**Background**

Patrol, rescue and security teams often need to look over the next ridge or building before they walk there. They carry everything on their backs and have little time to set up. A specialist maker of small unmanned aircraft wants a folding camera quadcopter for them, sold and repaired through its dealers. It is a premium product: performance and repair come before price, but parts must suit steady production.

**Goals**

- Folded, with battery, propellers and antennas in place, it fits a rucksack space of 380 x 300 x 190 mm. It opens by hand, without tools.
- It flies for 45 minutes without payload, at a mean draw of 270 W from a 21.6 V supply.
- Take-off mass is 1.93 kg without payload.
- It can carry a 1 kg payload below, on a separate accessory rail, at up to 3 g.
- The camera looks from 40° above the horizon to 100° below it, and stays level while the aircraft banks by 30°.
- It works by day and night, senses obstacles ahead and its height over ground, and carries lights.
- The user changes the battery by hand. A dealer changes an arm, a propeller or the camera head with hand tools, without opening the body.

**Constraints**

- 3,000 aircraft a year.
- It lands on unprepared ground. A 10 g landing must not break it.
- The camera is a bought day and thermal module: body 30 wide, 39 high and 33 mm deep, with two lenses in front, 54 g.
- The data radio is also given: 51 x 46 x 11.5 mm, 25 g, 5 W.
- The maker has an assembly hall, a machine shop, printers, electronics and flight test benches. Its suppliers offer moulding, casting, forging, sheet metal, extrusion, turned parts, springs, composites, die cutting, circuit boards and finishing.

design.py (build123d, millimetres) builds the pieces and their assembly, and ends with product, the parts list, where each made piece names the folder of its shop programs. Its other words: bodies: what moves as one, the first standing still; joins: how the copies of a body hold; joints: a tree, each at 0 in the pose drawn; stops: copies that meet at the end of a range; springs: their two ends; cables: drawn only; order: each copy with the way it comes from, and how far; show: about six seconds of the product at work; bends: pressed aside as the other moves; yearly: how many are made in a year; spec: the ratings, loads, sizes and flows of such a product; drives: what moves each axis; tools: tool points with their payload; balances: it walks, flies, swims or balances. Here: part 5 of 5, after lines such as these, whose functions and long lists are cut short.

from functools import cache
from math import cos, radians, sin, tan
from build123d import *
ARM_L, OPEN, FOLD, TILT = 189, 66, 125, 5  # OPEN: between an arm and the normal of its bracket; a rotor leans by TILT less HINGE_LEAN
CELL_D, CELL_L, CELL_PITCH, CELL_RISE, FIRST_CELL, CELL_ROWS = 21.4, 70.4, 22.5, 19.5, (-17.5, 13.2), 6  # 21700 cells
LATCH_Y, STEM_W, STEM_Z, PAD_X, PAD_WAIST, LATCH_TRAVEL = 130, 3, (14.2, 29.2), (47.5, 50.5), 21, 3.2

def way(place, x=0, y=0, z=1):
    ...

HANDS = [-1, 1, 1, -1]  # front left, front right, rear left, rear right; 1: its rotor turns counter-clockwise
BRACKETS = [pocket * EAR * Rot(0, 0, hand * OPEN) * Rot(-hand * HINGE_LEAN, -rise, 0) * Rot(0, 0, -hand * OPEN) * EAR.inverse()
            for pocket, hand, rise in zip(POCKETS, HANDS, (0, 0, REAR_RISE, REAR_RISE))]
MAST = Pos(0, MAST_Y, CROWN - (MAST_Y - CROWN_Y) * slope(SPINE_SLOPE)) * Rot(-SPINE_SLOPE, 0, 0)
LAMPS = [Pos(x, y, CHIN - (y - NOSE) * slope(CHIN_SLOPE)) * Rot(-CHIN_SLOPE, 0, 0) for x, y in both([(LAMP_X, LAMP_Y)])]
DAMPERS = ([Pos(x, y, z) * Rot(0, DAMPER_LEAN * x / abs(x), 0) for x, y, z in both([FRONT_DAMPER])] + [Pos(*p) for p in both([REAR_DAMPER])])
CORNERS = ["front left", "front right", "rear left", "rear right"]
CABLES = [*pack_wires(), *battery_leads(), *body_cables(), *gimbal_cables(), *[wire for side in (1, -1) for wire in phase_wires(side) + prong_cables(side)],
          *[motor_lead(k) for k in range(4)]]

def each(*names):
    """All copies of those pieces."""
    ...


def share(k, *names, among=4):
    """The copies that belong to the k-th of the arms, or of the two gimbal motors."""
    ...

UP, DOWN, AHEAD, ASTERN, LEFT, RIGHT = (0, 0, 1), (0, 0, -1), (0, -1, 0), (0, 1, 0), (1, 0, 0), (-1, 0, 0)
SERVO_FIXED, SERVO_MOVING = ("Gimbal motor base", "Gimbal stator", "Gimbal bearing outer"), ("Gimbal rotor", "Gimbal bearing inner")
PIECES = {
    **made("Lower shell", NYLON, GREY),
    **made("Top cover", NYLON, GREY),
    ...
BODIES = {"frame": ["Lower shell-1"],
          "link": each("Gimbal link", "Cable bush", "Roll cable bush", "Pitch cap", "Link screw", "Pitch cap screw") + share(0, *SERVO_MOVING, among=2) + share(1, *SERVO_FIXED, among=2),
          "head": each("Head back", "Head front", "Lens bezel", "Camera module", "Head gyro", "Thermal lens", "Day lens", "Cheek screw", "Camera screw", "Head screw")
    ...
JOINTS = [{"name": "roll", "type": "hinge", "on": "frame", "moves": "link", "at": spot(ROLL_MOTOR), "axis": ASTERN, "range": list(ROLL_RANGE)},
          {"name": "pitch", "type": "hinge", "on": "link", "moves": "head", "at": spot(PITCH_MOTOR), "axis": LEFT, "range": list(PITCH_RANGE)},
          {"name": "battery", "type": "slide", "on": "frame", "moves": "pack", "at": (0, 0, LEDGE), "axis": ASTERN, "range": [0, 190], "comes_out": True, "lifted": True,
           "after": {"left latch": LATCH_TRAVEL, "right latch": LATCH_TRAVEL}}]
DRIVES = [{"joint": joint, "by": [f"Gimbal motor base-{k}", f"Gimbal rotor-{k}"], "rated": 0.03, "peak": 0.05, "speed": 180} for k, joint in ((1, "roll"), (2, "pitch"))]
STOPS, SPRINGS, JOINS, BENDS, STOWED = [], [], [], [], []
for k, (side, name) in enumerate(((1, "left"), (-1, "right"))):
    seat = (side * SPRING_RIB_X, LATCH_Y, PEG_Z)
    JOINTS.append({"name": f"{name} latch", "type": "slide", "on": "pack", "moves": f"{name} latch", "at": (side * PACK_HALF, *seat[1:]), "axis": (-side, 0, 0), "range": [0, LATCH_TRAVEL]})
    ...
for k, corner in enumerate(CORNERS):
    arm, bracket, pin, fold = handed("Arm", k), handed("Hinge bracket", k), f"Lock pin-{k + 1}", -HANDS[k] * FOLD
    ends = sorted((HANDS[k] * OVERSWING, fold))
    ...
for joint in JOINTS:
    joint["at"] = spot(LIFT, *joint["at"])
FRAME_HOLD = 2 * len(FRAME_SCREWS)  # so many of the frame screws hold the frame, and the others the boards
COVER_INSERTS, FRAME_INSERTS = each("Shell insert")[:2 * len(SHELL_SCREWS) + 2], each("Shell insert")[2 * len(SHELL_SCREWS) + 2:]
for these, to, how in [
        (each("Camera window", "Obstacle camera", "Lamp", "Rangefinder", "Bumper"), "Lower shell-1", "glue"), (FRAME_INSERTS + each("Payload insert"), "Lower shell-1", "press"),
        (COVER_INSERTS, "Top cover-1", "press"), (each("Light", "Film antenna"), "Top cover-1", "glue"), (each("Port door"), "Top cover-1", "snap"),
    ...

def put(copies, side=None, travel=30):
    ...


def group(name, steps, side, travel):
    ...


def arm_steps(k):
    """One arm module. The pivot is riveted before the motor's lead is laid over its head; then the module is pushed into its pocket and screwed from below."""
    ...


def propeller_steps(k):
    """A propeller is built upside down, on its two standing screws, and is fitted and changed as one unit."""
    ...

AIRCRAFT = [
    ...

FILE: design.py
    put(each("Socket screw"), DOWN, 15), put(each("Lamp"), way(LAMPS[0], z=-1), 15),
    *group("frame", [put("Frame plate-1"), put("Liner-1", DOWN, 10), put(each("Radio pad", "Cable clip"), UP, 15)], UP, 20),
    put(each("Frame screw")[:FRAME_HOLD] + each("Spar screw"), UP, 20), put(each("Shell screw")[-2:], DOWN, 40),
    *group("computer", [put("Carrier board-1"), put(each("Computer module", "Video socket", "Camera socket"), UP)], UP, 20),
    *group("cradle", [put("Gimbal cradle-1"), put(each("Cradle insert", "Gimbal socket"), DOWN, 12), put(each("Damper")[2:], DOWN, 15)], UP, 25),
    put(each("Video plug", "Camera plug"), UP, 10),  # the three cameras are plugged in while the board lies open, and the duct then holds their plugs down
    *group("sink", [put("Heat sink-1"), put("Thermal pad-1", DOWN)], UP, 20), *group("duct", [put("Fan duct-1"), put("Plug pad-1", DOWN, 15)], UP, 30),
    put("Fan-1", UP), put("Duct lid-1", UP), put(each("Radio"), UP),
    *group("power", [put("Power board-1"), put(each("Battery terminal"), UP, 10)], UP, 20),  # it comes with the arms' sockets on their leads
    *[put(f"Arm socket-{k + 1}", way(BRACKETS[k]), 20) for k in range(4)], put("Terminal guard-1", UP, 10), put(each("Ring lug"), UP, 15), put(each("Terminal screw", "Damping standoff"), UP),
    *group("controller", [put("Flight board-1"), put("Sensor cap-1", UP, 10), put("Sensor foam-1", UP, 10)], UP, 30),
    put(each("Sink screw", "Fan screw", "Radio screw") + each("Frame screw")[FRAME_HOLD:], UP), put("Port door-1", UP, 25),
    *group("cover", [put("Top cover-1"), put(COVER_INSERTS[:-2], DOWN, 10), put(COVER_INSERTS[-2:], UP, 10), put(each("Light", "Film antenna"), DOWN, 20),
                     put(each("Light lens left", "Light lens right"), UP, 20), put("Mast gasket-1", way(MAST), 10), put("Mast antenna-1", way(MAST), 15),
                     put("Mast nut-1", way(MAST, z=-1), 40), put("Mast collar-1", way(MAST), 100)], UP, 40),
    put(each("Shell screw")[:-2], DOWN, 40),
    *[step for k, name in enumerate(("left", "right")) for step in group(f"{name} cap", [put(f"Prong cap {name}-1"), put(f"Damper-{k + 1}", way(DAMPERS[k], z=-1), 15)], UP, 20)],
    put(each("Cap screw"), UP, 15),
    *[step for k in range(4) for step in arm_steps(k)],
    *group("gimbal", [
        put("Gimbal link-1"), put("Cable bush-1", LEFT, 10), put("Roll cable bush-1", ASTERN, 15),
        put(share(0, *SERVO_FIXED, *SERVO_MOVING, among=2), ASTERN, 20), put(each("Link screw"), AHEAD, 12),
        put("Gimbal mount-1", ASTERN), put(each("Roll motor screw"), ASTERN), put(each("Gimbal plug", "Screw retainer"), UP, 15), put(each("Plug screw"), UP, 15),
        *group("head", [put("Head back-1"), put(share(1, *SERVO_FIXED, *SERVO_MOVING, among=2), LEFT, 15), put(each("Cheek screw"), RIGHT, 12),
                        *group("camera", [put(each("Camera module", "Thermal lens", "Day lens")), put("Head gyro-1", ASTERN, 10)], AHEAD, 50), put(each("Camera screw"), LEFT, 12),
                        *group("face", [put("Head front-1"), put("Lens bezel-1", AHEAD, 10)], AHEAD, 55), put(each("Head screw"), ASTERN, 25)], RIGHT, 60),
        put("Pitch cap-1", LEFT, 10), put(each("Pitch cap screw"), LEFT, 12)], DOWN, 70),
    put(each("Gimbal screw"), DOWN),
    *[step for k in range(4) for step in propeller_steps(k)],
]
ORDER = [
    put("Pack base-1"), put("Pack foot-1", DOWN, 20),
    *group("cells", [put("Cell holder-1"), put(each("Cell"), RIGHT, 80), put("Cell holder-2", RIGHT, 15),
                     *[put(each("Cell ring")[2 * row:2 * row + 2], RIGHT if row % 2 else LEFT, 10) for row in range(CELL_ROWS)],
                     put(each("Bridge strip")[::2], LEFT, 10), put(each("Bridge strip")[1::2] + each("End strip"), RIGHT, 10),
                     *[put(f"{name}-{k}", side, 10) for name in ("Barrier", "Foam pad") for k, side in ((1, LEFT), (2, RIGHT))], put("Thermistor-1", ASTERN, 10),
                     put("Battery board-1", ASTERN, 10)], UP, 50),  # the wires are soldered to the tabs and the board before the block goes in
    *[step for k, name in enumerate(("left", "right"))
      for step in group(f"{name} catch", [put(f"Latch {name}-1"), put(f"Latch magnet-{k + 1}", UP, 10), put(f"Latch spring-{k + 1}", (2 * k - 1, 0, 0), 30)], UP, 35)],
    put("Pack plug-1", UP, 35), put("Keypad-1", ASTERN, 10), put("Pack lid-1", UP, 40),  # the keypad's tail is locked in its socket, above the base's rim, before the lid goes on
    *group("aircraft", AIRCRAFT, AHEAD, 200),
]
# The latches give way as pack and aircraft slide together
ORDER[-1]["aside"] = {copy: (-side * LATCH_TRAVEL, 0, 0) for side, name in ((1, "left"), (-1, "right")) for copy in BODIES[f"{name} latch"]}


def spun(turns, front_short=0.0):
    """The rotors so many turns past where they park."""
    return {f"{corner} rotor": STOWED[k][f"{corner} rotor"] + HANDS[k] * 360 * (turns - front_short * (k < 2)) for k, corner in enumerate(CORNERS)}


def folded(*corners):
    return {f"{CORNERS[k]} fold": -HANDS[k] * FOLD for k in corners}


product = {
    "name": "Folding camera quadcopter",
    "yearly": 3000,
    "pieces": PIECES, "bodies": BODIES, "joins": JOINS, "joints": JOINTS, "stops": STOPS, "springs": SPRINGS, "bends": BENDS, "drives": DRIVES, "order": ORDER,
    # Rails. 21.6 V, 11 A in a hover, 19 A with the payload, 33 A for seconds at full thrust:
    #   twelve cells (6S2P) > battery board (two 20 A fuses and the switch in plus, shunt, thermistors, sense wires) > pack plug and socket > ring lugs on the power board.
    #   The keypad's key wakes the pack and switches it on and off, and its LEDs show the charge. The switch closes only once the last blade is home and both latches are out.
    #   The pack reports cells, current and temperature over its data lead; the power board passes that, and a divider on the bus, to the flight board.
    #   Each rotor: its own three-phase bridge on the power board, whose shunt limits it to 10 A > three wires > arm socket and plug > the motor's lead. No brakes or encoders.
    # 5 V, 4 A: power board > 2 A fuse > feed lead > converter on the carrier board > computer, sounder and radio; the lights through resistors; and through five
    #   current-limited switches the head's camera (1 A), the obstacle cameras, the lamps, fan and rangefinder, and the port (0.5 A each). Each has its own cable.
    #   The cameras' micro-coaxial leads also carry I2C, reset and trigger.
    # 9 V, 1.5 A: converter on the power board > flight board > two gimbal drivers > gimbal socket and plug > roll and pitch motors.
    # 5 V, 0.3 A: converter on the flight board > a 3.3 V regulator for controller, inertial sensor and barometer alone; a second one, limited to 0.3 A,
    #   for the gimbal's encoders and the head's gyro; and a current-limited switch for the mast's cable.
    # The stop is a radio command that disables all bridges; the pack's key, or pulling the pack, isolates everything.
    "cables": CABLES,
    # The payload hangs under the pack on an optional rail, which hooks into the outlets and is screwed to the payload inserts; the rail is left off
    "tools": [{"on": "Lower shell-1", "at": (0, 0, 0), "payload_kg": 1}],
    "balances": True,
    "show": [{"move": {**spun(3), "pitch": 60, "roll": 25}, "seconds": 1.3, "steady": True},
             {"move": {**spun(6), "pitch": 100, "roll": -25}, "seconds": 1.2, "steady": True},
             {"move": {**spun(8, 0.5), "pitch": -20, "roll": 0}, "seconds": 1.2},
             {"move": {"pitch": 0, **{joint: value for stowed in STOWED for joint, value in stowed.items() if "rotor" not in joint}}, "seconds": 0.9},
             {"move": folded(2, 3), "seconds": 0.9}, {"move": spun(8), "seconds": 0.4}, {"move": folded(0, 1), "seconds": 0.9}],
    "spec": {"grams": 1930, "volts": 21.6, "watts": 270, "run_hours": 0.75,
             "loads": [*[{"on": f"Motor base-{k}", "newtons": 13, "way": UP} for k in (1, 3)],  # full thrust from a fresh pack, on a front and a rear arm
                       {"on": "Payload insert-1", "newtons": 15, "way": DOWN}]},  # half of the payload at 3 g
}
